A consumer brand wants a robot vacuum cleaner and mop with a docking station, made under contract and sold under its own name. Its buyers are households with hard floors, some rugs, long hair and pets. They want the floor done daily without touching dirt or a wet cloth more than once a week. The robot finds its own way, stops at stairs and returns by itself. The dock charges it, empties its dust, refills its water, and washes and dries its mop.

Most complaints about such machines concern dirt left in corners and along skirting, rugs wetted by the mop, and docks that take too much floor. The set stands against a wall in a kitchen or hall, at 5 to 35 °C, among splashes, detergent and dust. Users lift out water and dust without tools. Wearing and washable items must also come off without tools.

| Need | Target or limit |
|---|---|
| Volume | 60,000 sets a year |
| Factory cost | 170 euros a set |
| Room taken, robot parked, without the cord | 400 mm wide, 520 deep, 600 high |
| Robot's body | at most 400 mm across, 110 high |
| Mass of the set, empty | at most 12 kg |
| Suction, inlet blocked | at least 25 kPa |
| Run at full suction, mopping | at least 30 min |
| Edges | sweeps into a square corner; mops up to the skirting |
| Rugs | wet mop stays 8 mm above the hard floor's level |
| Clean and dirty water in the dock | 2.5 litres each, usable |
| Dust in the dock | 1.8 litres |
| Mains | 230 V, 1160 W, earthed socket for a CEE 7/7 plug |
| Safety | IEC 60335-1 and 60335-2-2 |

---

**Where five litres of water can stand**

I start with the dock's footprint. A round robot of 350 mm leaves 50 mm of the 400 mm width, so tanks beside it would be 25 mm thick. They have to go above. The dock becomes a tower that the robot backs partly into: bay at the bottom, dust in the middle, two tanks on top. It is 326 mm wide, 222 deep and 515 high, with a ramp in front. The price of this layout is about 250 mm of free height above the dock for lifting a tank out.

For dust I weigh a cup with a separator against a bag. The cup saves bags, but needs a separator and a filter to wash, and the user tips out loose dust. I take the bag, in a drawer. The emptying blower may pull 15 kPa in its chamber, whose mouth is 182 x 116 mm: 0.0211 m² x 15,000 Pa = 317 N, pressing the drawer shut. Two pairs of magnets are therefore enough to hold it at rest.

**Corners, skirting and rugs**

The corner of a room lies 175 x (√2 − 1) = 72.5 mm beyond a round body. A brush fixed 20 mm inside the skin would need 92 mm bristles, about (92/66)³ = 2.7 times as limp as 66 mm ones. I put the brush on a 46.8 mm arm that swings out 66 degrees. With the robot against both walls, the corner is then 64.7 mm from the brush's axis, and the bristles reach 66.

The mop is two 131 mm spinning pads. A flat cloth would be simpler on the robot, but the dock would need a moving scrubber. Spinning pads wash themselves on the studs of a fixed tray. The right pad swings 51 degrees on a 52.2 mm arm, which puts its edge 1.4 mm beyond the body's side.

Both arms have a slip clutch meant to let go at 0.5 to 0.7 N m. The mop's swing motor gives 0.1 N m through 66:14, about 0.4 N m after losses. Dragging a pad sideways takes 8 N x 0.4 x 52 mm = 0.17 N m. The side arm has 0.15 N m, or 3.2 N at the brush.

Over rugs the pads must rise. Two lift motors with screws would do it surely. The cost aim decides against them: reversing the spin motor drives the spindle up a helical cam, 10.5 mm in 120 degrees. This works only if something resists the spindle's turning but not its rise. A nylon drum does that: a cross pin in the spindle slides between its ribs, while six acetal jaws under a garter spring grip it. The brake gives 17.7 N x 0.25 x 8 mm = 35 N mm. The climb needs about 28 dry, so the margin is 1.3 on handbook friction. This is the mechanism I trust least.

Allowing 8 N on each pad, mopping takes 8 N x 0.4 x 46 mm = 0.147 N m and the brake 0.035, against the 0.2 N m that the drive is rated for. That leaves 9% on an assumed load and friction, so the torque must be measured with wet pads before the motor is settled.

**Fitting the robot under 110 mm**

From front to rear come caster, battery, roller, bin and fan, with the pads under the bin and fan. The battery lies across at 12 to 50 mm above the floor, with the main board ahead of it, over the caster, at 59. The lid's top is at 82. A camera alone would keep it there but fails in dark rooms, so a lidar turret goes up to 100.

The roller lies between the wheels and floats from 3 degrees down to 6 up. A folded bellows joins it to the bin, which keeps the air path short. A brushless fan rated at 28 kPa sits straight behind the filter. The pack holds 14.4 V x 5.2 Ah = 75 Wh. Fan 55 W, roller and mops about 30, the rest about 12: some 45 minutes.

**Driving, and staying parked**

Each 70 mm wheel has a 385 motor and 61:1 in spur gears. It is rated at 0.35 N m, or 10 N at the tyre. The slope of the dock takes 3.7 kg x 9.81 x sin 5° = 3.2 N, the two contacts 2 N each and the port's foam seal 2 N. Those same 9.2 N would push a parked robot out, so each wheel rests between 2.5 mm chocks. With the pads raised and about 25 N on the tyres, leaving takes 25 x tan 21.8° = 10 N. That is a thin margin. With the pads down the tyres may keep only their springs' 19 N, which gives 7.6 N, so the geared motors must hold the missing 1.6 N; this is to be tested, and the contacts made softer if they can't. Entering takes at most about 19 N, against 20 N rated; the motors' peak covers an error in that estimate. On 25 N of load it asks for a friction of 0.76, so grip on the ramp's ribs is to be tested, and the ribs made higher if the tyres slip.

At the 1.5 N m peak the last wheel gear sees 1.5 / 0.0108 = 139 N on a tooth of module 0.6 and 4 mm width. That is 58 MPa before the tooth-form factor roughly triples it. Acetal and nylon fail there, so the last cluster and the axle gear are sintered steel; the earlier stages are plastic. But the nylon cluster then sees 139 / 2.57 = 54 N on 3.5 mm, or 77 MPa with the form factor, more than moist nylon stands. It must become steel too, or a lower current limit must cut the peak. The wheel arm drops 27 degrees, or 25 mm, and a spring of 26 N gives 26 x 21.5 / 58.8 = 9.5 N at the tyre with the arm up, less as it drops.

The roller's 385 motor drives through 8.7:1 and is rated at 0.06 N m, which is 2.9 N at the blade tips.

**Materials and tools at 60,000 a year**

Nearly every housing is injection moulded: about 2 mm walls in the robot, 2.5 in the dock, mostly with 0.5 degrees of draft. Hooks have windows above their barbs so that they need no side cores; only the barbs on the side brush's shaft need two. Most outer skins are ABS. Gear cases are PC-ABS, and the chassis and the battery's cover are its V0 grade because they surround the battery. Plain ABS would make the cover a little cheaper, but would feed a fire in the cells. The frame, panel and rear shell near mains are ABS V0. The dock's tanks are PP, and the bin is clear PC so that its filling shows. Flat gaskets are die cut, and most other soft pieces compression moulded.

The cost aim also gives one tank moulding for clean and dirty water, and one 36/14-tooth cluster gear in all six gearboxes. Motors, pumps, lidar, heater, blower and battery are bought. The motor screws come with a nylon patch, since liquid thread lock cracks PC-ABS.

**Mains, leads and hoses**

Heater 1100 W, blower 700 and dryer 45 cannot all run within 1160 W, so the controller never runs them together. Earth goes to the heater's tube, the only metal on mains that can be touched, through the water. Sockets of one kind on a board share one pin-out, so a misplaced plug does no harm. The battery and lidar leads have loops, so that either can be lifted away and unplugged. Hoses are silicone, 2.5 x 4 mm in the robot and 4 x 6 in the dock.

**Building and servicing it**

Gearboxes are closed first. The chassis then takes wheels, caster, roller head, side arm and mop drives, then tank, fan and board, then the upper shell with the lidar, then the bumper. Battery and its cover go in from below; bin and lid drop in last. In the dock, the pumps, heaters and boards are screwed to one rear panel while it is open. The tank well goes in before the shells, so its hoses can be reached. The ramp is screwed to the base last, from below. Roller guard, pads, side brush, caster, bin, tanks, tray and bag come out by hand.

A screw in the side brush would need a screwdriver, and a caster stem headed above the chassis would need the robot opened, so both clip in. The brush's shaft ends in two sprung halves, which by calculation let the hub go at about 28 N. The caster turns in an acetal socket, whose two sprung arms let go at about 18 N; the caster weighs 0.25 N.

**Check against the brief**

- Room: 356 x 468 x 515 mm with the side brush out. Met.
- Robot's body: 350 across, 360 measured over a tucked pad, 100 high. Met.
- Mass: 10.7 kg estimated. Met.
- Suction: the fan is rated at 28 kPa; leakage at the inlet is to be tested.
- Run: 45 min calculated, to be tested.
- Corner: 1.3 mm of bristle to spare, but turning bristles bend back; to be tested. Skirting: 1.4 mm to spare, on the right side only and with the body touching the wall; to be tested.
- Rugs: a raised pad's underside is at 9.5 mm, if the brake holds its friction. To be tested.
- Water: about 3.0 litres below the dirty tank's level sensor, and more above the clean tank's; 3.8 is only to the brim. Met.
- Dust: the bag unfolds to about 2.1 litres. Met.
- Care without tools: missed for the battery, which screws hold; met for side brush, caster, roller, pads, filters, water and dust. Whether the clips of side brush and caster are firm enough, so that neither comes off in use, is to be tested. A question for the buyer: may the battery keep its screws, since its cover also carries the side arm's lower bearing? The model that follows has no cover that opens by hand, and can't be released before the buyer has answered. Once a week: to be tested.
- Mains: heater 1100 W and supply 40 W leave 20 W for losses. Met on nominal figures while the interlock works; a heater 2% strong would exceed it, so its tolerance must be agreed. The plug's order must still name CEE 7/7.
- Safety, including stability with full tanks and the battery's cover: to be tested. Brim-full tanks put 7.6 kg of water high in a dock of about 7 kg. The tower's centre of mass is then, by estimate, 330 mm up and only 19 mm behind the edge of the front feet, so with a loose ramp it would tip forward at about 3 degrees. Two screws therefore lock the ramp to tongues on the base's front wall. At the 10 degrees of IEC 60335-1 the tower tips with 140 N x (330 x sin 10° − 19 x cos 10°) = 5.4 N m, which the ramp's front edge, 264 mm ahead of the feet's, takes with 20 N on the floor. At the joint that makes 20 N x 240 mm = 4.8 N m over 16 mm of height, or 150 N in each tongue of 12 x 2.5 mm: 5 MPa of plain tension. The pegs pull above the tongue's middle, which can add 150 N x 2.75 mm / 12.5 mm³ = 33 MPa of bending. Together that is close to what ABS stands, so the tongues must be thickened. Tongues that ran on under the deck would lock the base in its mould, so they end in the wall. Its 2.5 mm alone are too weak for the pull, which a rib behind each tongue takes up to the deck, 18 mm higher. The rib is 2 mm thick and 23 long: 150 N x 18 mm x 6 / (2 x 23²) = 15 MPa, under half of what ABS stands. In the ramp, the screws' posts are too slender for the pull, so once the play of 0.2 mm is used up, the base's pegs must take it in their sockets: 150 N x 15 mm / 75 mm³ = 30 MPa, about three quarters of what ABS stands. This joint is to be tested. Backward, the tower alone tips at about 11 degrees, too near 10 for an estimate; its centre of mass must be measured.
- Stopping at stairs, docking by itself, 5 to 35 °C, splashes, detergent and dust: to be tested.
- Volume: at a minute a shot, one cavity moulds 60,000 pieces in 1,000 hours; pieces used several times get more cavities. Met.
- Cost: not costed, so the 170 euros stay open until every piece is priced. Shared tanks and gears and the motorless lift serve it.

Other weak spots: greased clutch noses would slip as low as 0.4 N m, so they stay dry. Some mould faces close at under 2 degrees and want hardened inserts.

design.py (build123d, millimetres) builds the pieces and their assembly, and ends with product, the parts list, where each made piece names the folder of its shop programs. Its other words: bodies: what moves as one, the first standing still; joins: how the copies of a body hold; joints: a tree, each at 0 in the pose drawn; stops: copies that meet at the end of a range; couples: gears, screws, belts and cables; springs: their two ends; cables: drawn only; order: each copy with the way it comes from, and how far; show: about six seconds of the product at work; beside: lies by the product; bends: pressed aside as the other moves; yearly: how many are made in a year; spec: the ratings, loads, sizes and flows of such a product; drives: what moves each axis. Part 1 of 5:

FILE: design.py
"""Robot vacuum and mop in its emptying and washing dock.

The dock's pieces are drawn in the product's frame. The robot's pieces are drawn in its own frame: the origin lies on the
floor under its centre, it faces -y, and its left hand is +x. Gearbox pieces have the motor's face at z = 0.
"""
from collections import defaultdict
from math import acos, asin, atan2, cos, degrees, hypot, pi, radians, sin, sqrt, tan

from build123d import *


def polar(r, angle, about=(0, 0)):
    return about[0] + r * cos(radians(angle)), about[1] + r * sin(radians(angle))


def both(*points):
    """The points and their mirror images about x = 0."""
    return [(side * x, y) for x, y in points for side in (1, -1)]


# ---------------------------------------------------------------- sizes: mouldings and screws
DRAFT, WALL, DOCK_WALL = 0.5, 2, 2.5
COVE, DOCK_COVE, ROOT = WALL / 2, DOCK_WALL / 2, 0.5  # inside radii between walls, and at the roots of ribs; outside radii are one wall more
SHUT_OFF = 4  # degrees, where the mould's halves close on each other along the pull
TIGHT, PLAY = 0.04, 0.2  # press fit and running fit, on the diameter
SMALL = dict(d=2.2, pilot=1.8, free=2.5, boss=5, deep=7)  # screw for plastics 2.2 x 6.5
LARGE = dict(d=2.9, pilot=2.3, free=3.3, boss=6.4, deep=9.5)  # screw for plastics 2.9 x 9.5
TINY = dict(d=1.9, pilot=1.5, boss=4, deep=4.7)  # screw for plastics 1.9 x 9.5
MAGNET_D, MAGNET_H, LARGE_MAGNET = 6, 2, (10, 3)

# ---------------------------------------------------------------- sizes: robot, outside
RADIUS, SKIRT_Z, TOP_Z = 175, 22, 82
BELLY_Z, BELLY_R, LEDGE_Z, LEDGE_R = 12, 145, 26.3, 164.5
REAR_Y, REAR_Z, REAR_R = 31, 19, 172.6  # the floor steps up over the pads
STRIP_Z, STRIP_R = 26, 160.5
DECK_Z, DECK_R, LID_Z, LID_R, RIM_R = 77.5, 169, 80, 163, 166.5
BUMPER_END, SHELL_END = 95, 98  # degrees from straight ahead
NOTCH, NOTCH_Z = (-58, -28.5), 48  # where the side arm comes through the bumper
BUMPER_TRAVEL, BUMPER_BOSS_R = 3, 170.9
LONG_STRIP_SCREWS, SHORT_STRIP_SCREWS = (-24, 24, 55, 91.5), (-73, -91.5)
BUMPER_TAB, TAB_SIZE, BUMPER_SPRING_L, BUMPER_SPRING_Z = (163, -21), (2.4, 6), 15, 32.4
BUMPER_PIN, BUMPER_PIN_D, BUMPER_TURN, BUMPER_SWAY = (0, -162.8), 4, 0.5, 1.5  # it rocks so many degrees on this pin, and its ends sway
SWITCH_T, SWITCH_FACE, SWITCH_HOLE, LEVER_TIP = 5.8, 5, 3.25, (5.1, 7.8)  # microswitch 13 x 6
BARRIER, BARRIER_Z, BARRIER_GAP, BEAM = (52, -147), 32.3, 3, 7.5  # slotted light barriers; the beam lies so far ahead of their holes
BUMPER_TRIP, FLAG_SIZE = 1.2, (1.6, 4)  # a flag breaks the beam after 1.2; a hit on one flank moves the nearer flag 2 and the other 1
BUMPER_FLAG = (BARRIER[0], BARRIER[1] - BEAM - BUMPER_TRIP - FLAG_SIZE[1] / 2)
WINDOW_W, WINDOW_Z, WINDOW_R, SURROUND = 75, (35, 76), 173, 4
TURRET, TURRET_D, TURRET_Z, SLOT_Z, TURRET_POSTS, TURRET_POST_R = (0, -46), 72, 100, 92, (-90, 30, 150), 34
TURRET_DISC_D, POD_DISC_D, DISC_T = 66, 22, 0.5
KEYS, KEY_D = ((0, -123), (0, -103)), 21
LID_MAGNETS = ((0, 146), *both((110, -95)))
SPEAKER_SLOTS, SPEAKER_SLOT_Y = range(38, 71, 4), (57, 78)
EXHAUST_SLOTS, EXHAUST_X = range(38, 71, 5), (-104, -58)
CONTACT_X, CONTACT_Z, REFILL, VALVE_Y, FUNNEL_D = 30, 62, (-30, 38), 172, 15

# ---------------------------------------------------------------- sizes: gears
MODULE, SHIFT, BACKLASH = 0.6, 0.4, 0.12
PINION, BIG, LITTLE = 10, 36, 14
BRUSH_TEETH, ROLLER_TEETH, MOP_TEETH, SWING_TEETH = 46, 34, 64, 66
FIRST_LEVEL, LEVEL, FACE = 3, 4, 3.5  # the first wheel above the motor's face, the step to the next, a wheel's width
GEAR_BUSH = (2.04, 3, 3)  # sintered bush 2 x 3 x 3, pressed in on a mandrel that sizes its bore
GEAR_PIN, GEAR_ROOM, CASE_WALL, CASE_DRAFT, EAR_H = 2, 0.9, 1.8, 1, 7
MOTORS = {"385": (27.7, 37.8), "370": (24.4, 30.8), "310": (24.4, 18)}  # can diameter and length
MOTOR_FACES = {"385": dict(shaft=2.3, boss=10, screw=2.5, pitch=0.45, at=8), "370": dict(shaft=2, boss=6.4, screw=3, pitch=0.5, at=8.5), "310": dict(shaft=2, boss=6.4, screw=2, pitch=0.4, at=8)}
COLLAR_D, COLLAR_H, NOTCH_R, CLUTCH_NOTCHES = 28, 8.3, 13.3, range(15, 360, 30)
CLUTCH_FINGER = dict(thick=1.7, slot=1.1, sweep=32)
SWING_SCREW, SWING_MOTORS = 4.5, {"Swing motor": 27, "Mop swing motor": 28}  # their lengths


def apart(a, b):
    return MODULE * (a + b) / 2


def in_line(clusters, last):
    """Centres of the motor, the cluster gears and the output along x."""
    steps = [apart(PINION, BIG), *[apart(LITTLE, BIG)] * (clusters - 1), apart(LITTLE, last)]
    return [(sum(steps[:k]), 0) for k in range(len(steps) + 1)]


SWING_APART = apart(LITTLE, SWING_TEETH)

# ---------------------------------------------------------------- sizes: wheels and caster
WHEEL_D, WHEEL_W, RIM_D, TREADS = 70, 18, 62, 24
WHEEL_TRAIN, WHEEL_DEPTH = in_line(3, BIG), 20
WHEEL_ARM = WHEEL_TRAIN[-1][0]
WHEEL_FACE_X, PIVOT_Z, WHEEL_DROP = 125, 44, 27
ARM_SLOPE = degrees(asin((PIVOT_Z - WHEEL_D / 2) / WHEEL_ARM))
PIVOT_Y = -WHEEL_ARM * cos(radians(ARM_SLOPE))
WELL = (104, 149.5, -75.5, 37.5)
HOOD_Z, HOOD_SCREWS = 73.5, ((156, -42), (156, 20), (97, 27))
WHEEL_EARS = ((24, 17), (24, -17), (WHEEL_ARM + 15.8, 0))
SLEEVE_D, TRUNNION_D, FIN_R, FIN_T, HOOK_R, HOOK_W = 31.8, 8, 25, 3.2, 21.5, 11
SPRING_POST, SPRING_PIN = (WHEEL_FACE_X + HOOK_W, 32.5), (3, 35)
DROP_SWITCH = (113, -36.8, 59)
AXLE_D, AXLE_FLAT, AXLE_SEAT, AXLE_COLLAR, AXLE_TIP = 6, 2.1, 11, (7.4, 10.2, 15), (4, 19, 22)
KNURL_D = 5.6  # the hub's seat, which passes through the bush
BUSH_BORE, BUSH_OD, BUSH_L, BUSH_CH, BUSH_Z = AXLE_D, 10, 6, 0.3, 4  # sintered bush, ISO 2795
CASTER, CASTER_D, CASTER_Z, CASTER_TRAIL, CASTER_ROLLER_D, STEM_D, STEM_Z = (0, -124), 45, 34, 8, 22, 5, (25.5, 46.1)
SOCKET_D, SOCKET_FLANGE, SOCKET_TOP = 15, (21, 1.5), 42  # the caster's socket: its flange's diameter and thickness, and the edge that its arms catch on

# ---------------------------------------------------------------- sizes: roller
ROLLER, ROLLER_D, ROLLER_HALF, CORE_D, BLADES, BLADE_TWIST = (-9, 20.3), 41, 82, 22, 6, 45
TUNNEL_X, TUNNEL_R, LIP_Y, LIP_Z = (-98.6, 83), 21, 17.5, 7
MOUTH, MOUTH_Z = (-32, 32, 1, 11.6), 46
FLOAT_Y, FLOAT_X, FLOAT_RANGE, CAP_SCREW_X = -45, 42, (-3, 6), 54  # on a level floor the head stands between its stops
BRUSH_OPENING = (-101.5, 101.5, -38, 20)
GUARD_HOOKS, HOOK_Z = (-66, 66), 18.3
GUARD_KEY = dict(wide=8, thick=1.4, high=2.5, lead=8, play=0.1, end_play=0.2)  # keys that place the guard in the tunnel's mouth
ROLLER_IDLER = polar(apart(BIG, ROLLER_TEETH), 80, ROLLER)
ROLLER_CLUSTER = polar(apart(LITTLE, BIG), 160, ROLLER_IDLER)
ROLLER_MOTOR = polar(apart(PINION, BIG), 110, ROLLER_CLUSTER)
ROLLER_DEPTH, ROLLER_FACE_X = 12, TUNNEL_X[1] + WALL
ROLLER_EARS = ((-32.5, 36), (-2, 57.5), (-24.8, 16.5))
SQUARE = 6

# ---------------------------------------------------------------- sizes: side arm
SIDE_TRAIN, SIDE_DEPTH = in_line(2, BRUSH_TEETH), 16
SIDE_ARM = SIDE_TRAIN[-1][0]
SIDE_PIVOT, SIDE_OUT, SIDE_SWING = (-79, -121), 220, 66
SIDE_FACE_Z, ROOF_Z = 46.7, 47
SIDE_EARS = ((10, 16.9), (30, -18))
SIDE_MOTOR_ANGLE = -15
KEEPER, KEEPER_Z = polar(23.1, 160, SIDE_PIVOT), SIDE_FACE_Z + COLLAR_H + 0.4  # a washer over the swing gear's rim
BRUSH_HUB_D, BRUSH_HUB_Z, TUFT_Z, TUFT_ROOT, TUFT_R, BRUSH_ANGLE = 27, (16.5, 28.3), 21, 4.4, (48, 66), 171  # the tuft lies on the floor between its two radii

# ---------------------------------------------------------------- sizes: mops
MOP_TRAIN, MOP_DEPTH, MOP_FACE_Z = in_line(2, MOP_TEETH), 16, 41
MOP_ARM = MOP_TRAIN[-1][0]
PAD, PAD_D, PAD_T, MOP_LIFT, LIFT_TURN, MOP_REACH = (66, 99), 131, 4, 10.5, 120, 45
MOP_IN, MOP_LEFT = 68, -67.5  # the arms' directions from motor to pad
MOP_PIVOT, LEFT_MOP_MOTOR = polar(-MOP_ARM, MOP_IN, (-PAD[0], PAD[1])), polar(-MOP_ARM, MOP_LEFT, PAD)
MOP_SWING = round(degrees(acos(cos(radians(MOP_IN)) - MOP_REACH / MOP_ARM))) - MOP_IN
MOP_EARS, MOP_FEET = ((34, 21.1), (34, -21.1), polar(23.6, 25, MOP_TRAIN[-1])), ((4, 17), (4, -17))
MOP_MOTOR_ANGLE, BRACKET_POSTS = 165, ((-78, 25.5), (-124, 58))
CAM_R, CAM_TOP, CAM_GAP, CAM_LEAD_IN = (4.8, 7.8), -3.2, 1.55, 12.4
SPINDLE_D, SPINDLE_Z, SPINDLE_FLAT, SPINDLE_SEAT, CROSS_PIN = 6, (3.8, 60), 2.3, 4.4, (2, 14)
MOP_HEX, COLLET_SCREW_Y, COLLET_H, GARTER = 14, 18.2, 11, (18, 1.6)  # the hub across flats; the garter spring's fitted bore and coil
COLLET_R, COLLET_SKIRT, JAWS, JAW_SWEEP, JAW_PAD = 12, 1.5, 6, 30, 3
JAW_BEAD = 0.2  # keeps the garter spring on the jaws
DRUM_D, DRUM_BORE, DRUM_FLANGE, DRUM_ROOM = 16, 12.8, (20.5, 0.9), 0.3  # the flange's diameter and thickness, and the room round it
DRUM_RIB_T, DRUM_RIB_X = 1.4, 4  # the ribs reach in to this distance from the axis
DRAG_PIN, DRAG_PIN_Z = (2, 12), SPINDLE_Z[1] - 3
PAD_HOLE, NOZZLES = 35, both((80, 135))
PILE = 1  # by which the lowered pad is pressed

# ---------------------------------------------------------------- sizes: air, water and electrics in the robot
BIN, BIN_STEP, BIN_Z = (-56, 56, -2, 70), (23.5, 57), (21, 76)
BIN_INLET, FLAP_X, FLAP_T = 0.7, 53.5, 2  # the inlet is so much wider than the brush's mouth; the flap's seat and thickness
BIN_HOOK, BIN_MID, BIN_MAGNET = dict(wide=16, thick=1.2, drop=8, tail=5, barb=16, barbs=(0,)), (BIN[2] + BIN[3]) / 2, (0, 52)
BIN_GASKET, BIN_LID_Z, BIN_SPRUE = 2, BIN_Z[1] + 1.4, (0, 38)
FILTER_HALF, FILTER_Z, BIN_PORT = 36, 36, (38, 58, 27, 44)
FAN_D, FAN_Y, FAN_Z, MOUNT_D, FAN_CRADLES = 46, (89, 135), 49, 52, (95, 127)
FAN_DUCT_Y, FAN_DUCT_SCREWS = (72.2, 86), both((44.5, 80))
DUCT_R, SILL_Z = 170.1, (24.4, 28)  # the duct's outer end; its sills at the bin and at the wall
DUCT_Z, EVAC_X, EVAC_Z = 46, (98, 122), (29, 45)
OUTLET_ANGLE, OUTLET = 40.5, (-15.8, 15.8, SILL_Z[1], DUCT_Z)  # the duct's end, from straight behind, and as seen square to the wall
DUCT = ((57.6, 36), (96, 36), (122, 62), (122, 150), (98, 150), (98, 74), (84, 60), (57.6, 60))
TANK = ((60, 42), (138, 42), (138, 72), (127, 80), (127, 106), (86, 106), (86, 76), (60, 76))
TANK_Z, TANK_SCREWS, TANK_NIPPLES, NIPPLE_X = 72, ((78, 28), (131, 100), (91, 116)), ((86, 52), (88, 63)), (79, 87)
PUMP, PUMP_SCREW, TANK_VENT = (-48, 141), 15, (106, 60)
BATTERY, BATTERY_AT, BATTERY_PLUG, COVER_Z = (135, 38, 38), (6, -77.5), (45, -77.5, 57), 9
BATTERY_SCREWS = both((22, -51.5), (52, -103.5))
CLIFF, FRONT_CLIFFS, SIDE_CLIFFS = (8, 16, 9), both((34, -147)), both((156.3, 8))  # ahead of the caster, and outside each wheel
TANK_LEVEL = (106, 106, 64)
SHELL_POSTS, SHELL_POST_Z = (*both((88, -82), (139.5, 85)), (0, 158)), 64
BOARD = ((-60, -146), (68, -146), (104, -120), (126, -101), (126, -88), (-60, -88))
BOARD_Z, BOARD_T, BOARD_SCREWS = 59, 1.6, ((-36, -110), (36, -110), (97, -95), (66, -138))
SOCKETS = {  # on the main board: x, y and turn
    **{name: (x, -92.5, 0) for name, x in {"right wheel": -50, "mop swing": -34, "right mop": -22, "left mop": -14, "mop pump": -6, "receiver": 3.5, "lidar": 15, "roller": 34.5, "left wheel": 82}.items()},
    **{name: (x, -141.5, 0) for name, x in {"right bumper": -46, "right front cliff": -36, "camera": 0, "left front cliff": 36, "left bumper": 48}.items()},
    **{name: (-55.5, y, 90) for name, y in {"side arm": -136.5, "side brush": -124, "right drop": -115.5, "right side cliff": -106}.items()},
    "charge": (25.5, -93, 0), "fan": (48, -98, 180), "battery": (65, -98, 180), "left drop": (121.5, -94, 90), "left side cliff": (111, -105, 0), "tank": (103, -112, 0), "speaker": (96, -119, 0)}
CONNECTORS = {  # JST: pitch, length over the pins, width, socket's and plug's height
    "ZH": (1.5, 3, 3.5, 4.5, 5.6), "PH": (2, 3.9, 4.5, 6, 8), "XH": (2.5, 4.9, 5.75, 7, 9.8), "XA": (2.5, 5, 6.4, 7.6, 9.8), "VH": (3.96, 3.9, 16, 7, 8.5)}
WAYS = {  # sockets of one kind have one pin-out, so a lead in the wrong one does no harm
    "battery": "VH 3", "fan": "VH 4", "charge": "XA 2", "roller": "XH 2", "speaker": "ZH 2", "mop pump": "ZH 3", "receiver": "ZH 4", "lidar": "PH 4", "camera": "PH 4",
    **dict.fromkeys(("left mop", "right mop", "side brush"), "PH 2"), **dict.fromkeys(("left wheel", "right wheel", "mop swing", "side arm"), "PH 6"),
    **{name: "PH 3" for name in SOCKETS if name.endswith(("cliff", "bumper", "drop", "tank"))}}
CAMERA_SCREWS, CAMERA_Z = both((35, -155)), 42
LIDAR_SCREWS, LIDAR_Z = (*both((29, -75)), *both((29, -17))), (62, 71)
SPEAKER, SPEAKER_ANGLE = (152, 63, 53), 22.5

# ---------------------------------------------------------------- sizes: dock
HALF, HEIGHT, DEPTH, CORNER = 163, 515, 222, 31
BAY_Y, SEAM_Y, REVEAL, DOOR_Z, TRIM_Z = 55, 176, 0.5, (126, 261), 255
CORD_BAND, CORD_BAND_DEEP = (161, 262), 6
BASE_Z, RAMP_Y, RAMP_CORNER, RAMP_BEVEL = 22, -185, 25, (14, 5)
TILT, DOCKED = 5, (0, -30, 17)
TRACK_X, RIB_PITCH, RIBS, FIRST_RIB, RIB_H = (106, 140), 12, 11, -22.2, 1.1
CHOCK_H, KERB_H, KERB = 2.5, 4, ((103.4, 18), (103.4, -58), (90, -125))  # the wheels rest between two chocks; the kerbs steer them there
LIGHT = (-116, 481)
FRONT_DOTS, REAR_DOTS = both((100, 7.4)), both((135, 169.6))
JUG_X, JUG_HALF, JUG_Y, JUG_Z, GRIP = 76, 71.5, (14.6, 138.4), (262, 511), (100, 62, 30)
HANDLE = (14, 8, 6)  # the bar across each lid's hollow: width, height, and the length of its seats

# ---------------------------------------------------------------- sizes: inside the dock
BASIN, BASIN_R, BASIN_Z, RAMP_PEGS = (-135, 135, 3, 140), (42, 42, 62, 62), 5.5, both((148, 42))
RAMP_SCREWS, RAMP_SCREW_Z = both((148, 28)), (3.5, 6)  # they lock the ramp to the base's tongues, which keeps the tower from tipping forward
SUMP, SUMP_Z, SPLASH_LIP, DRIP_HOLE = (24, 128), 3.6, 6, (-82, 166)  # the lip stands over the ramp's plane, above the turning pads
FEET = both((146, 84), (100, 158))
BAY_HALF, BAY_DEEP, BAY_R, BAY_Z = 155, 150, 80, 122
BULKHEAD_Y, CUP_Y, PANEL_Y, SEAT_Y, CHANNEL_Y, POST_Y = 57.5, 168, 175, 183.5, 202, 206
CHAMBER, CHAMBER_Y = (-42, 140, 138, 254), 16.5
BLOWER, BLOWER_D, BLOWER_L, BLOWER_CUP_D = (-101, 196), 82, 100, 90
BLOWER_SCREWS = [polar(53, a, BLOWER) for a in (65, 125, 235, 295)]
BLOWER_AIR_R, MOUNT_WINDOWS, MOUNT_WINDOW_SWEEP = 36, 6, 36  # the blower's air passes its mount and cap outside this radius
BAG_INLET, BAG_OUTLET, DUCT_D = (110, 222), (-10, 196), 32
DUCT_SEAL, MOTOR_FILTER = (DUCT_D + 24, DUCT_D + 4), (54, 6)
DRAWER_RIM, DRAWER_END, BAG_COLLAR = 20.5, 150, (50, 2)  # along y; the collar's side and thickness
ROOF_RIBS, FLOOR_RIBS, SIDE_RIBS = range(-16, 63, 26), range(-16, 115, 26), (177, 215)  # against 15 kPa of vacuum
PORT, PORT_Y, PORT_SEAL = (95, 125, 56.5, 77), 85, (6, 1.7)  # the seal's thickness and squeeze
PORT_ANGLE, MOUTH_SEAL = 38, (-18.6, 18.6, 29, 46.5)  # the seal's place and opening, in the robot's frame
RISER, CROSSOVER = (91, 129, 51, 241), (-120, 9, 177, 215)
DUCT_SCREWS = (*[(x, z) for x in (83, 137) for z in (80, 210)], *[(x, z) for x in (-100, -10) for z in (169, 223)])
PANEL_SCREWS = ((-28, 240), (-28, 150), (70, 150), (60, 240), *both((62, 108)))
SHELL_TABS, REAR_SCREWS = both((152, 140), (152, 248)), both((147, 110), (147, 290), (147, 490))
BASE_SCREWS = both((145, 122), (40, 159))
TANK_WELL, WELL_LEDGE, WELL_CORNER = (-152, 152, 13, 140), (470, 160), 22
JUG_HOOK, JUG_MID, JUG_GASKET = dict(wide=36, thick=1.5, drop=8, tail=10, barb=6, barbs=(-12, 0, 12)), sum(JUG_Y) / 2, 3
JUG_WALL, SPOUT_L, RETAINER, JUG_MAGNET = 3, 6.8, (10.6, 1.5), (0, 149)
JUG_PORTS, STANDPIPE_Z, JUG_SPRUE_Y = both((32, 149)), 486, 76
LEVELS = {"clean level": (-JUG_X, 275), "dirty level": (JUG_X + 14, 460), "basin level": (-60, 12)}
DRAWER_SCREWS, DOOR_MAGNETS = ((0, 200), (100, 200)), ((-101, 138), (151.3, 196))
BEACON, LEAF_Z, NOZZLE, SPOUT_Z = (0, 94), 113, (REFILL[0], 69.4), 43
BAY_STOP, BAY_STOP_D, BAY_STOP_Y = (0, 82), 8, 141  # a robot that is pushed in by hand meets it before the leaves are overbent
WASH_PIPE, DRAIN_HOLE, AIR_PIPE = (0, SPOUT_Z), (SUMP[0], SPOUT_Z), (48, SPOUT_Z)
DRAIN_PIPE = dict(d=6, wall=0.5, radius=12, mouth=SUMP_Z + 1.2, end=163)
BLOWER_LEAD_ANGLE = 318
BLOWER_LEAD = polar(50, BLOWER_LEAD_ANGLE, BLOWER)  # the mains lead stays in a closed channel beside the blower's cup
DRYER, DRYER_SLOT, DRYER_EAR, CORD = (-45, 44), (44, 10), 12, (48, 182)
DOCK_BOARD, DOCK_BOARD_AT, BOARD_INSET = (100, 60), (-75, 440), 4
DOCK_SOCKETS = {"supply": (-44, 6, 90), "contacts": (-44, -8, 90), "Air pump": (-24, -24, 0), "Water valve": (-8, -24, 0), "Wash pump": (8, -24, 0), "relays": (28, -24, 0),
                "dirty level": (-30, 24, 0), "dirty tank": (-16, 24, 0), "thermistor": (-2, 24, 0), "beacon": (14, 24, 0), "light": (30, 24, 0), "clean level": (44, 7, 90), "basin level": (44, -7, 90)}
DOCK_WAYS = {"supply": "XA 2", "contacts": "PH 2", "thermistor": "ZH 2", "light": "ZH 3", "beacon": "XH 4", "relays": "XH 5",  # one pin-out for each kind
             **dict.fromkeys(("Air pump", "Water valve", "Wash pump"), "XH 2"), **dict.fromkeys((*LEVELS, "dirty tank"), "XH 3")}
SUPPLY, SUPPLY_AT, RELAYS, RELAYS_AT = (110, 64), (70, 440), (76, 44), (10, 120)
PUMPS, PUMP_EAR = {"Wash pump": (-98, 330), "Water valve": (-35, 330), "Water heater": (28, 330), "Air pump": (118, 330)}, 44
FRAME_SPRUE = (40, 196)
PANEL_HOLES = (FRAME_SPRUE, (-108, 394), (108, 394), (-140, 474), (-42, 118), (56, 122), BEACON, NOZZLE, WASH_PIPE, AIR_PIPE, BLOWER_LEAD, (-12, 484), (-135, 290), (-118, 34))


# ---------------------------------------------------------------- sketches
def disc(d, *centres):
    return Sketch([Face(Wire.make_circle(d / 2, Plane((*at, 0)))) for at in centres or [(0, 0)]])


def hull(*circles, grow=0):
    """The outline that a band would take round the circles (x, y, r)."""
    circles = [(x, y, r + grow) for x, y, r in circles]
    start = here = max(circles, key=lambda c: (c[0] + c[2], -c[1]))
    facing, lines = -1e-6, []
    while not lines or here != start:
        turns = []
        for c in circles:
            far = hypot(c[0] - here[0], c[1] - here[1])
            if far > abs(c[2] - here[2]):
                normal = degrees(atan2(c[1] - here[1], c[0] - here[0]) - acos((here[2] - c[2]) / far))
                turns.append((round((normal - facing + 1e-5) % 360, 4), -far, normal, c))
        _, _, facing, after = min(turns)
        lines.append((here, after, facing))
        here = after
    edges = []
    for (a, b, normal), (_, _, following) in zip(lines, lines[1:] + lines[:1]):
        edges.append(Edge.make_line(polar(a[2], normal, a), polar(b[2], normal, b)))
        edges.append(Edge.make_three_point_arc(*(polar(b[2], normal + (following - normal) % 360 * k, b) for k in (0, 0.5, 1))))
    return Sketch([Face(Wire(edges))])


def link(a, b, d):
    return hull((*a, d / 2), (*b, d / 2))


def outline(points, r=0, grow=0):
    """A polygon, grown outward; r rounds its corners, all alike or one by one."""
    with BuildSketch() as sketch:
        add(Face(Wire.make_polygon(points)))
        corners = [(at, radius) for at, radius in zip(points, r if isinstance(r, (list, tuple)) else [r] * len(points)) if radius]
        for at, radius in corners:
            fillet(vertices().sort_by_distance((*at, 0))[0], radius)
        if grow:
            offset(amount=grow, kind=Kind.INTERSECTION)
    return sketch.sketch


def rect(x0, x1, y0, y1, r=0, grow=0):
    x0, x1, y0, y1 = min(x0, x1) - grow, max(x0, x1) + grow, min(y0, y1) - grow, max(y0, y1) + grow
    return outline([(x0, y0), (x1, y0), (x1, y1), (x0, y1)], [k and k + grow for k in (r if isinstance(r, tuple) else [r] * 4)])


def boxes(w, h, centres, r=0):
    return Sketch([rect(x - w / 2, x + w / 2, y - h / 2, y + h / 2, r).face() for x, y in centres])


def sector(r0, r1, a0, a1, about=(0, 0)):
    arcs = [Edge.make_three_point_arc(*(polar(r, a, about) for a in (a0, (a0 + a1) / 2, a1))) for r in (r0, r1)]
    return Sketch([Face(Wire([*arcs, *(Edge.make_line(polar(r0, a, about), polar(r1, a, about)) for a in (a0, a1))]))])


def round_front(r, bearing):
    """A point on the robot at so many degrees from straight ahead, toward its left."""
    return polar(r, bearing - 90)


def band(r0, r1, first, last):
    return sector(r0, r1, first - 90, last - 90)


def flatted(d, flat):
    """A shaft's section with one flat, toward +y."""
    return disc(d) & rect(-d, d, -d, flat)


def teeth(count, shift):
    """An involute spur gear, pressure angle 20 degrees, with a tooth on +x."""
    pitch, angle = MODULE * count / 2, radians(20)
    base, root, tip = pitch * cos(angle), pitch + MODULE * (shift - 1.25), pitch + MODULE * (shift + (0.85 if shift > 0 else 1))
    thick = MODULE * (pi / 2 + 2 * shift * tan(angle)) - BACKLASH / 2

    def half(r):
        roll = acos(base / max(r, base))
        return degrees(thick / (2 * pitch) + tan(angle) - angle - tan(roll) + roll)

    low = max(base, root)
    radii, edges = (low, (low + tip) / 2, tip), []
    for k in range(count):
        mid, following = 360 * k / count, 360 * (k + 1) / count
        edges += [Edge.make_three_point_arc(*(polar(r, mid + way * half(r)) for r in radii)) for way in (-1, 1)]
        if low > root:
            edges += [Edge.make_line(polar(low, mid + way * half(low)), polar(root, mid + way * half(low))) for way in (-1, 1)]
        edges.append(Edge.make_line(polar(tip, mid - half(tip)), polar(tip, mid + half(tip))))
        edges.append(Edge.make_line(polar(root, mid + half(low)), polar(root, following - half(low))))
    return Sketch([Face(Wire(edges))])


def tip_r(count):
    return MODULE * (count / 2 + 1 - SHIFT)


# ---------------------------------------------------------------- features
def prism(sketch, start, end, draft=DRAFT, along="z", r=0):
    """The sketch extruded from start to end, its sides leaning in by the draft; r rounds the end. Along y the sketch is (x, z), along x it is (y, z)."""
    plane, way = {"z": (Plane.XY, 1), "y": (Plane.XZ, -1), "x": (Plane.YZ, 1)}[along]
    start, end, solids = way * start, way * end, []
    for face in sketch.faces():
        solid = Solid.extrude(face.translate((0, 0, start)), (0, 0, end - start))
        if draft:
            sides = [side for side in solid.faces() if abs(side.normal_at().Z) < 0.5]
            solid = solid.draft(sides, Plane((0, 0, start), z_dir=(0, 0, end - start)), draft)
        if r:
            solid = solid.fillet(r, solid.faces().sort_by(Axis.Z)[-1 if end > start else 0].edges())
        solids.append(solid.transform_shape(plane.reverse_transform))
    return Part(solids)


def footed(shape, level, r=ROOT):
    """The wall, rib or boss with a fillet round its root on the floor at level."""
    ground = prism(rect(-250, 250, -250, 250), level - 0.3, level, 0)
    whole = (ground + shape).solid()
    top = whole.faces().sort_by(SortBy.AREA)[-2:].sort_by(Axis.Z)[-1]
    return whole.fillet(r, [edge for wire in top.inner_wires() for edge in wire.edges()]) - (ground - shape)


def pad(*sizes, root=None, **words):
    add(footed(prism(*sizes, **words), root) if root else prism(*sizes, **words))


def pocket(*sizes, **words):
    add(prism(*sizes, **words), mode=Mode.SUBTRACT)


def normals(skin, chosen):
    """For each of the chosen edges, the normals of the two faces that meet there."""
    chosen, sides = set(chosen), defaultdict(list)
    for face in skin:
        for edge in face.edges():
            if edge in chosen:
                sides[edge].append(face.normal_at(edge @ 0.5))
    return {edge: pair for edge, pair in sides.items() if len(pair) == 2}


def inside_corners(select=Select.LAST):
    """The sharp inside corners that the last feature has left, or all of them."""
    return ShapeList(edge for edge, (a, b) in normals(faces(), edges(select)).items() if a.cross(b).dot(edge % 0.5) < -0.5)


def blend(r):
    """Rounds the root of the last feature."""
    fillet(inside_corners(), r)


def roots(r, level, axis=Axis.Z):
    """Rounds the roots of the walls, ribs and bosses that stand on the face at level."""
    fillet(inside_corners(Select.ALL).filter_by(lambda edge: all(abs((edge @ u).dot(axis.direction) - level) < 1e-3 for u in (0, 0.5, 1))), r)


def eased(form, r, mouth):
    """The form with all its sharp edges rounded but those of its mouth, the face furthest along that direction."""
    form = form.solid()
    rim = form.faces().sort_by(Axis((0, 0, 0), mouth))[-1].edges()
    return form.fillet(r, [edge for edge, (a, b) in normals(form.faces(), form.edges()).items() if edge not in rim and a.dot(b) < 0.9])


def turned(profile, r=0, first=0, last=360):
    """The (radius, z) profile revolved about z."""
    section = outline(profile, r).face().transform_shape(Plane.XZ.rotated((0, 0, first)).reverse_transform)
    return Solid.revolve(section, last - first, Axis.Z)


def lean(height):
    return height * tan(radians(DRAFT))


def seat(sketch, mouth, floor, land=3):
    """A hole that has the sketch's size over the land at its floor, and widens toward its mouth."""
    edge = floor + (land if mouth > floor else -land)
    if abs(mouth - floor) > land:
        pocket(sketch, edge, mouth, -CASE_DRAFT)
    if land:
        pocket(sketch, floor, edge if abs(mouth - floor) > land else mouth, 0)


def posts(centres, foot, top, screw, along="z", root=None):
    """Screw bosses that stand on a wall whose far face is at foot; tall ones are cored from there."""
    way, height = (1 if top > foot else -1), abs(top - foot)
    pad(disc(screw["boss"], *centres), top, foot + way * 0.5, -DRAFT, along, root=root)
    cored = height > screw["deep"] + 8
    pocket(disc(screw["pilot"], *centres), top, top - way * (screw["deep"] if cored else height - 1.5), DRAFT, along)
    if cored:
        pocket(disc(screw["boss"] - 2.8 + 2 * lean(height), *centres), foot, top - way * (screw["deep"] + 1.5), DRAFT, along)


def placed_on(points, origin, angle):
    return [polar(hypot(x, y), angle + degrees(atan2(y, x)), origin) for x, y in points]


# ================================================================ robot: chassis and skin
SIDE_IN = SIDE_OUT - SIDE_SWING
SIDE_MOTOR, MOP_SWING_MOTOR = polar(SWING_APART, SIDE_MOTOR_ANGLE, SIDE_PIVOT), polar(SWING_APART, MOP_MOTOR_ANGLE, MOP_PIVOT)
SIDE_MOTOR_LEAD = polar(7.5, SIDE_MOTOR_ANGLE, SIDE_MOTOR)
BATTERY_BAY = (BATTERY_AT[0] - BATTERY[0] / 2, BATTERY_AT[0] + BATTERY[0] / 2, BATTERY_AT[1] - BATTERY[1] / 2, BATTERY_AT[1] + BATTERY[1] / 2)
BATTERY_TOP = BELLY_Z + BATTERY[2] + 0.3
LEFT_MOP_FEET = placed_on(MOP_FEET, LEFT_MOP_MOTOR, MOP_LEFT)
MOP_FLOOR_Z = MOP_FACE_Z - MOP_DEPTH - WALL
SIDE_FLOOR_Z = SIDE_FACE_Z - SIDE_DEPTH - WALL
CONE_R = 156.5


def side_arm_room(grow=0):
    """What the side arm sweeps; its walls are the arm's two stops."""
    ear, ears = SMALL["boss"] / 2 + 0.6, [(x, -y) for x, y in SIDE_EARS]
    return hull((*SIDE_PIVOT, 16.5), (*SIDE_MOTOR, 9.5), (*polar(SIDE_ARM, SIDE_IN, SIDE_PIVOT), 17.6), (*polar(SIDE_ARM, SIDE_OUT, SIDE_PIVOT), 18),
                (*placed_on(ears, SIDE_PIVOT, SIDE_IN)[0], ear), (*placed_on(ears, SIDE_PIVOT, SIDE_OUT)[1], ear), grow=grow)


def well(side, grow=0):
    return rect(side * WELL[0], side * WELL[1], *WELL[2:], 4, grow)


def cliff_plan(grow=0, r=0):
    wide, long = (size + 2 * grow for size in CLIFF[:2])
    return boxes(long, wide, FRONT_CLIFFS, r) + boxes(wide, long, SIDE_CLIFFS, r)


def side_arm_mouth():
    """The cone on which the side arm's housing ends."""
    r = LEDGE_R - 0.3
    return turned([(0, 0), (r, 0), (r, LEDGE_Z), (r - (60 - LEDGE_Z) * tan(radians(SHUT_OFF)), 60), (0, 60)])

def make_chassis():
    floor, rear, ledge = BELLY_Z + WALL, REAR_Z + WALL, LEDGE_Z + WALL
    tucked, front = polar(SIDE_ARM, SIDE_IN, SIDE_PIVOT), rect(-200, 200, -200, REAR_Y + WALL)
    outside = turned([(0, BELLY_Z), (BELLY_R, BELLY_Z), (CONE_R, LEDGE_Z), (180, LEDGE_Z), (180, 0), (0, 0)], [0, COVE + WALL, COVE, 0, 0, 0])
    below = [outside & prism(rect(-200, 200, -200, REAR_Y - 5), 0, ledge), outside & prism(front, 0, REAR_Z, 0),
             prism(rect(-200, 200, REAR_Y - lean(ledge), 200), 0, REAR_Z, r=COVE)]
    with BuildPart() as chassis:
        # the bowl in front, and the raised floor over the pads
        add(prism(disc(2 * LEDGE_R), BELLY_Z, ledge, 0) & prism(front, ledge, 0))
        pad(disc(2 * REAR_R) & rect(-200, 200, REAR_Y - 5, 200), LEDGE_Z, REAR_Z)
        pad(disc(2 * REAR_R) & rect(-200, 200, REAR_Y - 5, 200), LEDGE_Z, ledge, 0)
        add(eased(turned([(0, floor), (BELLY_R - 1, floor), (CONE_R - 1, ledge), (0, ledge)]) & prism(rect(-200, 200, -200, REAR_Y - WALL), ledge, 0), COVE, (0, 0, 1)), mode=Mode.SUBTRACT)
        pocket(disc(2 * (REAR_R - WALL)) & rect(-200, 200, REAR_Y - 3, 200), ledge, rear, r=COVE)
        # housings of the battery, caster, side arm and wheels
        add(footed(prism(rect(*BATTERY_BAY, 2, 0.9 + WALL), floor, BATTERY_TOP + WALL, r=COVE + WALL), floor, COVE))
        pad(disc(CASTER_D + 7, CASTER) + rect(-13.5, 13.5, BATTERY_BAY[2] - 6, BATTERY_BAY[2] - 2), floor, CASTER_Z + WALL)
        blend(ROOT)
        pad(disc(SOCKET_D + 2 * WALL, CASTER), CASTER_Z + WALL, SOCKET_TOP)
        blend(COVE)
        add(footed(prism(side_arm_room(0.3 + WALL), floor - 1, ROOF_Z + WALL), floor, COVE) & side_arm_mouth())
        add(footed(prism(disc(72, tucked), floor - 1, 24.6), floor, COVE) & side_arm_mouth())
        for side in (1, -1):
            walls = prism(well(side, WALL + 0.3), floor - 1, PIVOT_Z)
            add(footed(walls, floor, COVE))
            add(footed(walls, rear, COVE) & prism(rect(-200, 200, REAR_Y - 1, 200), REAR_Z, ledge, 0))
            pad(rect(side * (SPRING_POST[0] - 1.5), side * (SPRING_POST[0] + 1.5), WELL[3] - 1, WELL[3] + 1), floor, PIVOT_Z)
            for x, y in HOOD_SCREWS:  # each post is tied to the well's wall
                pad(rect(side * x, side * (WELL[1] + 1.5 if x > WELL[1] else WELL[0] - 1.5), y - 2.2, y + 2.2), PIVOT_Z, floor, -DRAFT)
            posts([(side * x, y) for x, y in HOOD_SCREWS], BELLY_Z, PIVOT_Z, LARGE)
        pad(rect(*BRUSH_OPENING[:2], BRUSH_OPENING[2] - WALL, BRUSH_OPENING[2] + 1), floor, 16, root=floor)
        rest = HOOK_Z + (BRUSH_OPENING[3] + WALL - FLOAT_Y) * sin(radians(FLOAT_RANGE[0]))  # catches the brush frame when the robot is lifted
        pad(rect(*BRUSH_OPENING[:2], BRUSH_OPENING[3] - 1, BRUSH_OPENING[3] + WALL), floor, rest, root=floor)
        pad(cliff_plan(1.4, 1), ledge, floor - 0.5, -DRAFT)
        pad(cliff_plan(1.4, 1), ledge, ledge + 3, 0)
        # saddles of the floating brush frame, with the pads that end its travel
        pad(boxes(3.4, 9, both((FLOAT_X + 3.2, FLOAT_Y))), floor, ROLLER[1], root=floor)
        pad(boxes(3, 2, both((FLOAT_X - 1.6, FLOAT_Y - 7))), floor, ROLLER[1] - 3 - 8 * tan(radians(FLOAT_RANGE[1])), 0)
        posts(both((CAP_SCREW_X, FLOAT_Y)), BELLY_Z, ROLLER[1], SMALL, root=floor)
        # posts
        posts(BOARD_SCREWS, BELLY_Z, BOARD_Z, LARGE, root=floor)
        posts([KEEPER], ROOF_Z, KEEPER_Z, SMALL)
        posts(CAMERA_SCREWS, LEDGE_Z, CAMERA_Z, SMALL)
        posts(BATTERY_SCREWS, floor + 9, BELLY_Z, dict(LARGE, pilot=2), root=floor)
        pad(link(TANK_SCREWS[2], (EVAC_X[0] - 2.2, TANK_SCREWS[2][1]), 4), DUCT_Z, rear - 0.5, -DRAFT)
        for at in (*TANK_SCREWS, *BRACKET_POSTS):
            foot = BELLY_Z if at[1] < REAR_Y else REAR_Z
            posts([at], foot, DUCT_Z if at in TANK_SCREWS else ROOF_Z, LARGE, root=foot + WALL)
        posts(FAN_DUCT_SCREWS, REAR_Z, FAN_Z, LARGE, root=rear)
        posts([(PUMP[0] + way * PUMP_SCREW, PUMP[1]) for way in (1, -1)], REAR_Z, rear + 6, SMALL, root=rear)
        for at in SHELL_POSTS:
            pad(disc(9.4, at), SHELL_POST_Z, floor - 1, -DRAFT, root=floor if at[1] < REAR_Y else rear)
        # bumper: each spring is caged between a seat and two cheeks, and the strip's blade rises between the cheeks
        (x, y), (thick, long), coil = BUMPER_TAB, TAB_SIZE, BUMPER_SPRING["outer"] / 2
        nose, tail = y + long / 2, y + long / 2 + BUMPER_SPRING_L
        for side in (1, -1):
            pad(rect(side * (x - coil - 1.7), side * (x + coil + 1.7), y - long, tail + WALL), LEDGE_Z, ledge, 0)
            pad(rect(side * (x - coil - 1.7), side * (x + coil + 1.7), nose - 2.3, tail + WALL), ledge, BUMPER_SPRING_Z + 3)
            pocket(rect(side * (x - coil - 0.2), side * (x + coil + 0.2), nose - 0.3, tail), ledge, BUMPER_SPRING_Z + 3, -DRAFT)
        pocket(boxes(thick + 2 * BUMPER_SWAY, long + BUMPER_TRAVEL, both((x, y + BUMPER_TRAVEL / 2))), LEDGE_Z, BUMPER_SPRING_Z + 3, -DRAFT)
        pad(rect(-6, 6, -166, -160), LEDGE_Z, ledge, 0)
        pocket(link((0, -170), (0, BUMPER_PIN[1] + BUMPER_TRAVEL + 0.2), BUMPER_PIN_D + PLAY), LEDGE_Z, ledge, 0)
        switch_seats(both(BARRIER), floor, BARRIER_Z)
        pocket(boxes(BARRIER_GAP, FLAG_SIZE[1] + 2 * BUMPER_TRAVEL + 1, both(BUMPER_FLAG)), LEDGE_Z, ledge, 0)
        # emptying duct, fan cradles, bin guides and speaker stand
        pad((outline(DUCT, grow=WALL) - outline(DUCT)) & rect(DUCT[0][0] + 0.1, 200, 0, 200) & disc(2 * DUCT_R), rear - 0.5, DUCT_Z, root=rear)
        pad(rect(DUCT[0][0] + 0.1, DUCT[0][0] + 0.1 + WALL, DUCT[0][1] - 1, DUCT[-1][1] + 1), rear - 0.5, SILL_Z[0], root=rear)
        outlet = Rot(0, 0, -OUTLET_ANGLE) * rect(OUTLET[0] - 4.6, OUTLET[1] + 4.6, 0, 200)  # the rim is cut down to seat the outlet's gasket
        pad((disc(2 * REAR_R - 1) - disc(2 * DUCT_R - 1)) & outlet, rear - 0.5, SILL_Z[1] - 4.5, 0)
        pocket((disc(2 * RADIUS) - disc(2 * DUCT_R + 0.2)) & outlet, ledge, SILL_Z[1] - 4.5, 0)
        pad((disc(2 * DUCT_R) - disc(2 * (DUCT_R - WALL))) & rect(EVAC_X[0] - 1, EVAC_X[1] + 1, 0, 200), rear - 0.5, SILL_Z[1])
        pad(boxes(14, 2.4, [(REFILL[0], VALVE_Y - 11.1)]), rear - 0.5, REFILL[1] + 4, root=rear)  # the fork that backs the refill valve
        pocket(boxes(5.4, 4, [(REFILL[0], VALVE_Y - 11.1)]), REFILL[1] + 4, REFILL[1] - 2.8)
        pad(boxes(MOUNT_D + 6, 2.4, [(0, y) for y in FAN_CRADLES]), rear, FAN_Z - 6, root=rear)
        pad(rect(-12, 12, FAN_Y[1] + 3, FAN_Y[1] + 5), rear, FAN_Z - 17, root=rear)
        pad(boxes(16, 1.8, both((24, BIN[3] + 0.9))), rear, rear + 8, root=rear)
        pad(rect(BIN[0] - 1.6, BIN[0] + 0.2, 30, 40), rear, rear + 8, root=rear)
        pad(Pos(*SPEAKER[:2]) * Rot(0, 0, SPEAKER_ANGLE) * rect(-2.2, 0, -8, 8), rear, SPEAKER[2] + 8, root=rear)
        # mop drives: pivot pins, the rail of the swinging one, the feet of the fixed one
        pad(disc(11, MOP_PIVOT, LEFT_MOP_MOTOR), rear, MOP_FLOOR_Z - 0.1, 0, root=rear)
        pad(disc(6, MOP_PIVOT, LEFT_MOP_MOTOR), rear, MOP_FLOOR_Z + 7)
        pad(sector(26, 28, MOP_IN - 10, MOP_IN + MOP_SWING + 10, MOP_PIVOT), rear, MOP_FLOOR_Z - 0.1, 0, root=rear)
        pad(disc(7.6, *LEFT_MOP_FEET), rear, MOP_FLOOR_Z + WALL, root=rear)
        pad(disc(3.6, *NOZZLES), rear, rear + 7, root=rear)
        # all that hangs below the underside is cut away
        add(below, mode=Mode.SUBTRACT)
        fillet(inside_corners(Select.ALL).filter_by(lambda edge: edge.length > 12 and min(abs(edge.bounding_box().max.Z - z) for z in (PIVOT_Z, DUCT_Z)) < 0.01), ROOT)  # the posts' ties
        pad(disc(MAGNET_D + 3, BIN_MAGNET), REAR_Z, REAR_Z - 1.6)
        pocket(disc(MAGNET_D + 0.1, BIN_MAGNET), rear, rear - MAGNET_H, 0)
        pocket(disc(6, BIN_SPRUE), rear, rear - 0.6)  # clears the bin's sprue mark
        # pockets from below
        pocket(rect(*BATTERY_BAY, 2, 0.9), BELLY_Z, BATTERY_TOP, r=COVE)
        pocket(disc(CASTER_D + 3, CASTER), BELLY_Z, CASTER_Z, r=COVE)
        pocket(side_arm_room(0.3), BELLY_Z, ROOF_Z, r=COVE)
        pocket(disc(68, tucked), BELLY_Z, 22.6, r=COVE)
        pocket(disc(6.6, *SHELL_POSTS), BELLY_Z, SHELL_POST_Z - WALL)
        pocket(disc(3, MOP_PIVOT, LEFT_MOP_MOTOR), REAR_Z, MOP_FLOOR_Z + 5)
        pocket(disc(4.8, *LEFT_MOP_FEET), REAR_Z, MOP_FLOOR_Z + 0.5)
        # openings
        for side in (1, -1):
            pocket(well(side), LEDGE_Z, PIVOT_Z, -DRAFT)
            pocket(well(side), LEDGE_Z, BELLY_Z, -DRAFT)
            pocket(disc(SLEEVE_D + 0.3, (PIVOT_Y, PIVOT_Z)), side * (WELL[0] - 4), side * (WELL[0] + 1), 0, "x")
            pocket(disc(TRUNNION_D + PLAY, (PIVOT_Y, PIVOT_Z)), side * (WELL[1] - 1), side * (WELL[1] + 4), 0, "x")
            pocket(disc(5.2, (FLOAT_Y, ROLLER[1])), side * FLOAT_X, side * (FLOAT_X + 6), 0, "x")
            # the suspension spring's steel pin stands in a socket on the well's rear wall, and the hood holds its tip
            x, y = side * SPRING_POST[0], SPRING_POST[1]
            pad(rect(x - 3.4, x + 3.4, y - 3.4, WELL[3] + 0.6, (3, 3, 0, 0)), LEDGE_Z, PIVOT_Z - 0.5)
            pocket(rect(x - 1.6, x + 1.6, y - 1.6, WELL[3] - 0.5, 1), LEDGE_Z, HOOD_Z - SPRING_PIN[1] - WALL)
            pocket(disc(SPRING_PIN[0] - 2 * TIGHT, (x, y)), PIVOT_Z - 0.5, HOOD_Z - SPRING_PIN[1], 0)
        pocket(rect(*BRUSH_OPENING, 1), BELLY_Z, HOOK_Z, -DRAFT)
        pocket(cliff_plan(PLAY / 2), ledge + 3, ledge, 0)
        pocket(cliff_plan(-1, 1), ledge, BELLY_Z, -DRAFT)
        pocket(disc(SOCKET_D + PLAY, CASTER), CASTER_Z, SOCKET_TOP, 0)
        pocket(disc(COLLAR_D + 0.25 + PLAY, SIDE_PIVOT), ROOF_Z, ROOF_Z + WALL, 0)
        swing_motor_holes(SIDE_MOTOR, SIDE_MOTOR_ANGLE, ROOF_Z)
        pocket(disc(3.4, SIDE_MOTOR_LEAD), ROOF_Z, ROOF_Z + WALL, 0)
        pocket(boxes(16, 14, [BATTERY_PLUG[:2]], 2), BATTERY_TOP, BATTERY_TOP + WALL, 0)
        pocket(disc(LARGE["free"], *SHELL_POSTS), SHELL_POST_Z - WALL, SHELL_POST_Z, 0)
        pocket(disc(SMALL["free"], *LEFT_MOP_FEET), MOP_FLOOR_Z, MOP_FLOOR_Z + WALL, 0)
        pocket(disc(1.6, *NOZZLES), REAR_Z, rear + 7, 0)
        pocket(disc(12.4, PAD), REAR_Z, rear, 0)
        ends = [polar(MOP_ARM, a, MOP_PIVOT) for a in (MOP_IN, MOP_IN + MOP_SWING)]  # the slot's ends stop the swing
        pocket(sector(MOP_ARM - 6.3, MOP_ARM + 6.3, MOP_IN, MOP_IN + MOP_SWING, MOP_PIVOT) + disc(12.4, *ends), REAR_Z, rear, 0)
        pocket(disc(MOUNT_D - 0.4, (0, FAN_Z)), FAN_CRADLES[0] - 2, FAN_CRADLES[1] + 2, 0, "y")
    return chassis.part


def switch_holes(centres, outward):
    return [(x + outward * SWITCH_HOLE * x / abs(x), y) for x, y in centres]


def switch_seats(centres, foot, z):
    """A microswitch or light barrier lies at z on two bosses: the outer one has a peg, the inner one takes a screw."""
    way = 1 if z > foot else -1
    pad(disc(TINY["boss"], *switch_holes(centres, 1), *switch_holes(centres, -1)), z, foot, -DRAFT)
    pad(disc(1.8, *switch_holes(centres, 1)), z, z + way * 3, 0)
    pocket(disc(TINY["pilot"], *switch_holes(centres, -1)), z, z - way * TINY["deep"], 0)


def swing_motor_holes(at, angle, z):
    """Face of a 12 mm gear motor: its boss, and two M1.6 screws 9 apart."""
    pocket(disc(4.2, at) + disc(1.8, *[polar(way * SWING_SCREW, angle + 90, at) for way in (1, -1)]), z, z + WALL, 0)


def make_battery_cover():
    with BuildPart() as cover:
        plate = outline([(-67, -101), (40, -101), (45, -110), (59, -110), (64, -101), (79, -101), (79, -54), (33, -54), (28, -45), (-28, -45), (-33, -54), (-67, -54)], 3)
        pad(plate + hull((*SIDE_PIVOT, 5), (*SIDE_MOTOR, 9), (-52, -96, 12)) - disc(CASTER_D + 3, CASTER), BELLY_Z, COVER_Z, 0)
        pad(disc(8, SIDE_PIVOT), BELLY_Z, SIDE_FLOOR_Z - 0.15, 1)  # the side arm's lower bearing
        pad(disc(4, SIDE_PIVOT), SIDE_FLOOR_Z - 0.15, SIDE_FLOOR_Z + WALL, 0)
        pocket(disc(4.4, SIDE_PIVOT), COVER_Z, SIDE_FLOOR_Z - WALL, 1)
        with Locations(*[Location((*at, COVER_Z), (180, 0, 0)) for at in BATTERY_SCREWS]):
            CounterSinkHole(1.4, 2.35, BELLY_Z - COVER_Z, 90)
    return cover.part


def window_outline(grow=0):
    return rect(-WINDOW_W / 2, WINDOW_W / 2, *WINDOW_Z, 7, grow)


def front_wall(r0, r1):
    """The room between two radii that lean like the bumper's wall."""
    return turned([(r0, STRIP_Z), (r1, STRIP_Z), (r1 - lean(TOP_Z - STRIP_Z), TOP_Z), (r0 - lean(TOP_Z - STRIP_Z), TOP_Z)], 0, 200, 340)


def bumper_notch():
    return prism(band(160, 180, *NOTCH), STRIP_Z, NOTCH_Z)


def make_bumper():
    top, inner = RADIUS - lean(TOP_Z - STRIP_Z), RADIUS - WALL
    bosses = [round_front(BUMPER_BOSS_R, a) for a in (*LONG_STRIP_SCREWS, *SHORT_STRIP_SCREWS)]
    with BuildPart() as bumper:
        add(turned([(RADIUS, STRIP_Z), (top, TOP_Z), (RIM_R, TOP_Z), (RIM_R, LID_Z - 0.2), (top - WALL, LID_Z - 0.2), (inner, STRIP_Z)], [0, 2, 0, 0, 0.8, 0], -90 - BUMPER_END, -90 + BUMPER_END))
        pad(band(170.7, inner + 0.5, -16, 16), STRIP_Z, LID_Z - 0.2, -DRAFT)
        for bearing in (*LONG_STRIP_SCREWS, *SHORT_STRIP_SCREWS):  # a rib for each screw of the strip
            pad(Rot(0, 0, bearing - 90) * rect(BUMPER_BOSS_R - 2.2, inner + 0.4, -2.2, 2.2, (2, 0, 0, 2)), STRIP_Z, LID_Z - 0.2, -DRAFT)
            blend(ROOT)
        pocket(disc(SMALL["pilot"], *bosses), STRIP_Z, STRIP_Z + SMALL["deep"])
        # the window lies in a rebate behind a sloped surround
        pocket(window_outline(-3.5), -RADIUS - 1, -160, DRAFT, "y")
        rebate = window_outline(0.3) + boxes(7, 1.8, [(0, WINDOW_Z[0])], 0.5)  # the notch clears the stub of the window's gate
        add(prism(rebate, -RADIUS - 1, -160, DRAFT, "y") & front_wall(WINDOW_R - 1.3, 180), mode=Mode.SUBTRACT)
        surround = prism(rect(-WINDOW_W / 2 - 2.5, WINDOW_W / 2 + 2.5, WINDOW_Z[0], WINDOW_Z[1] - 0.5, 8, SURROUND + 0.5), -RADIUS, -RADIUS + 8, 22, "y")
        add(surround & front_wall(WINDOW_R + 0.2, 180), mode=Mode.SUBTRACT)
        add(bumper_notch(), mode=Mode.SUBTRACT)
    return bumper.part


def make_front_window():
    with BuildPart() as window:
        add(front_wall(WINDOW_R - 1.25, WINDOW_R))
        add(prism(window_outline(), -RADIUS - 1, -160, DRAFT, "y"), mode=Mode.INTERSECT)
    return window.part


def bumper_strip(first, last, screws, side):
    with BuildPart() as strip:
        add(turned([(STRIP_R, STRIP_Z), (RADIUS, STRIP_Z), (RADIUS - 0.3, SKIRT_Z), (RADIUS - 1.8, SKIRT_Z), (RADIUS - 1.9, STRIP_Z - WALL), (STRIP_R, STRIP_Z - WALL)], [0, 0, 1.2, 0, 0, 0], first - 90, last - 90))
        (x, y), (thick, long), top = BUMPER_TAB, TAB_SIZE, BUMPER_SPRING_Z + 5.5  # a blade, whose slanted tip wedges the caged spring back
        blade = prism(outline([(y - long / 2, STRIP_Z), (y + long / 2, STRIP_Z), (y + long / 2, top - 1.6), (y + long / 2 - 1, top), (y - long / 2, top)]), side * (x - thick), side * (x + thick), 0, "x")
        add(blade & prism(boxes(thick, long, [(side * x, y)]), STRIP_Z, top))
        if side > 0:  # the pin that guides the bumper, and the flags of the light barriers
            pad(disc(BUMPER_PIN_D, BUMPER_PIN), STRIP_Z, STRIP_Z + 4)
            pad(boxes(*FLAG_SIZE, both(BUMPER_FLAG)), STRIP_Z, BARRIER_Z + 5)
        pocket(disc(SMALL["free"], *[round_front(BUMPER_BOSS_R, a) for a in screws]), STRIP_Z, STRIP_Z - WALL, 0)
        pocket(disc(4.4, *[round_front(BUMPER_BOSS_R, a) for a in screws]), SKIRT_Z, STRIP_Z - WALL, 0)
    return strip.part


def make_long_strip():
    return bumper_strip(NOTCH[1], BUMPER_END, LONG_STRIP_SCREWS, 1)


def make_short_strip():
    return bumper_strip(-BUMPER_END, NOTCH[0], SHORT_STRIP_SCREWS, -1)


def shell_openings(side):
    """What the side cores form in the upper shell's wall: "rear" or "left"."""
    if side == "left":
        return prism(boxes(SPEAKER_SLOT_Y[1] - SPEAKER_SLOT_Y[0], 1.8, [(sum(SPEAKER_SLOT_Y) / 2, z) for z in SPEAKER_SLOTS], 0.8), 172, 153, DRAFT, "x")
    slots = boxes(EXHAUST_X[1] - EXHAUST_X[0], 2.6, [(sum(EXHAUST_X) / 2, z) for z in EXHAUST_SLOTS], 1)
    tabs = boxes(1.4, 4.4, [(x + way * 5.75, z) for x, z in both((CONTACT_X, CONTACT_Z)) for way in (1, -1)])
    return Part([*prism(slots, 168, 135, DRAFT, "y").solids(), *prism(rect(*EVAC_X, *EVAC_Z, 4), 150, 119, DRAFT, "y").solids(),
                 *prism(tabs + disc(FUNNEL_D, REFILL) + disc(10, (0, CONTACT_Z)), 178, 167, 0, "y").solids()])
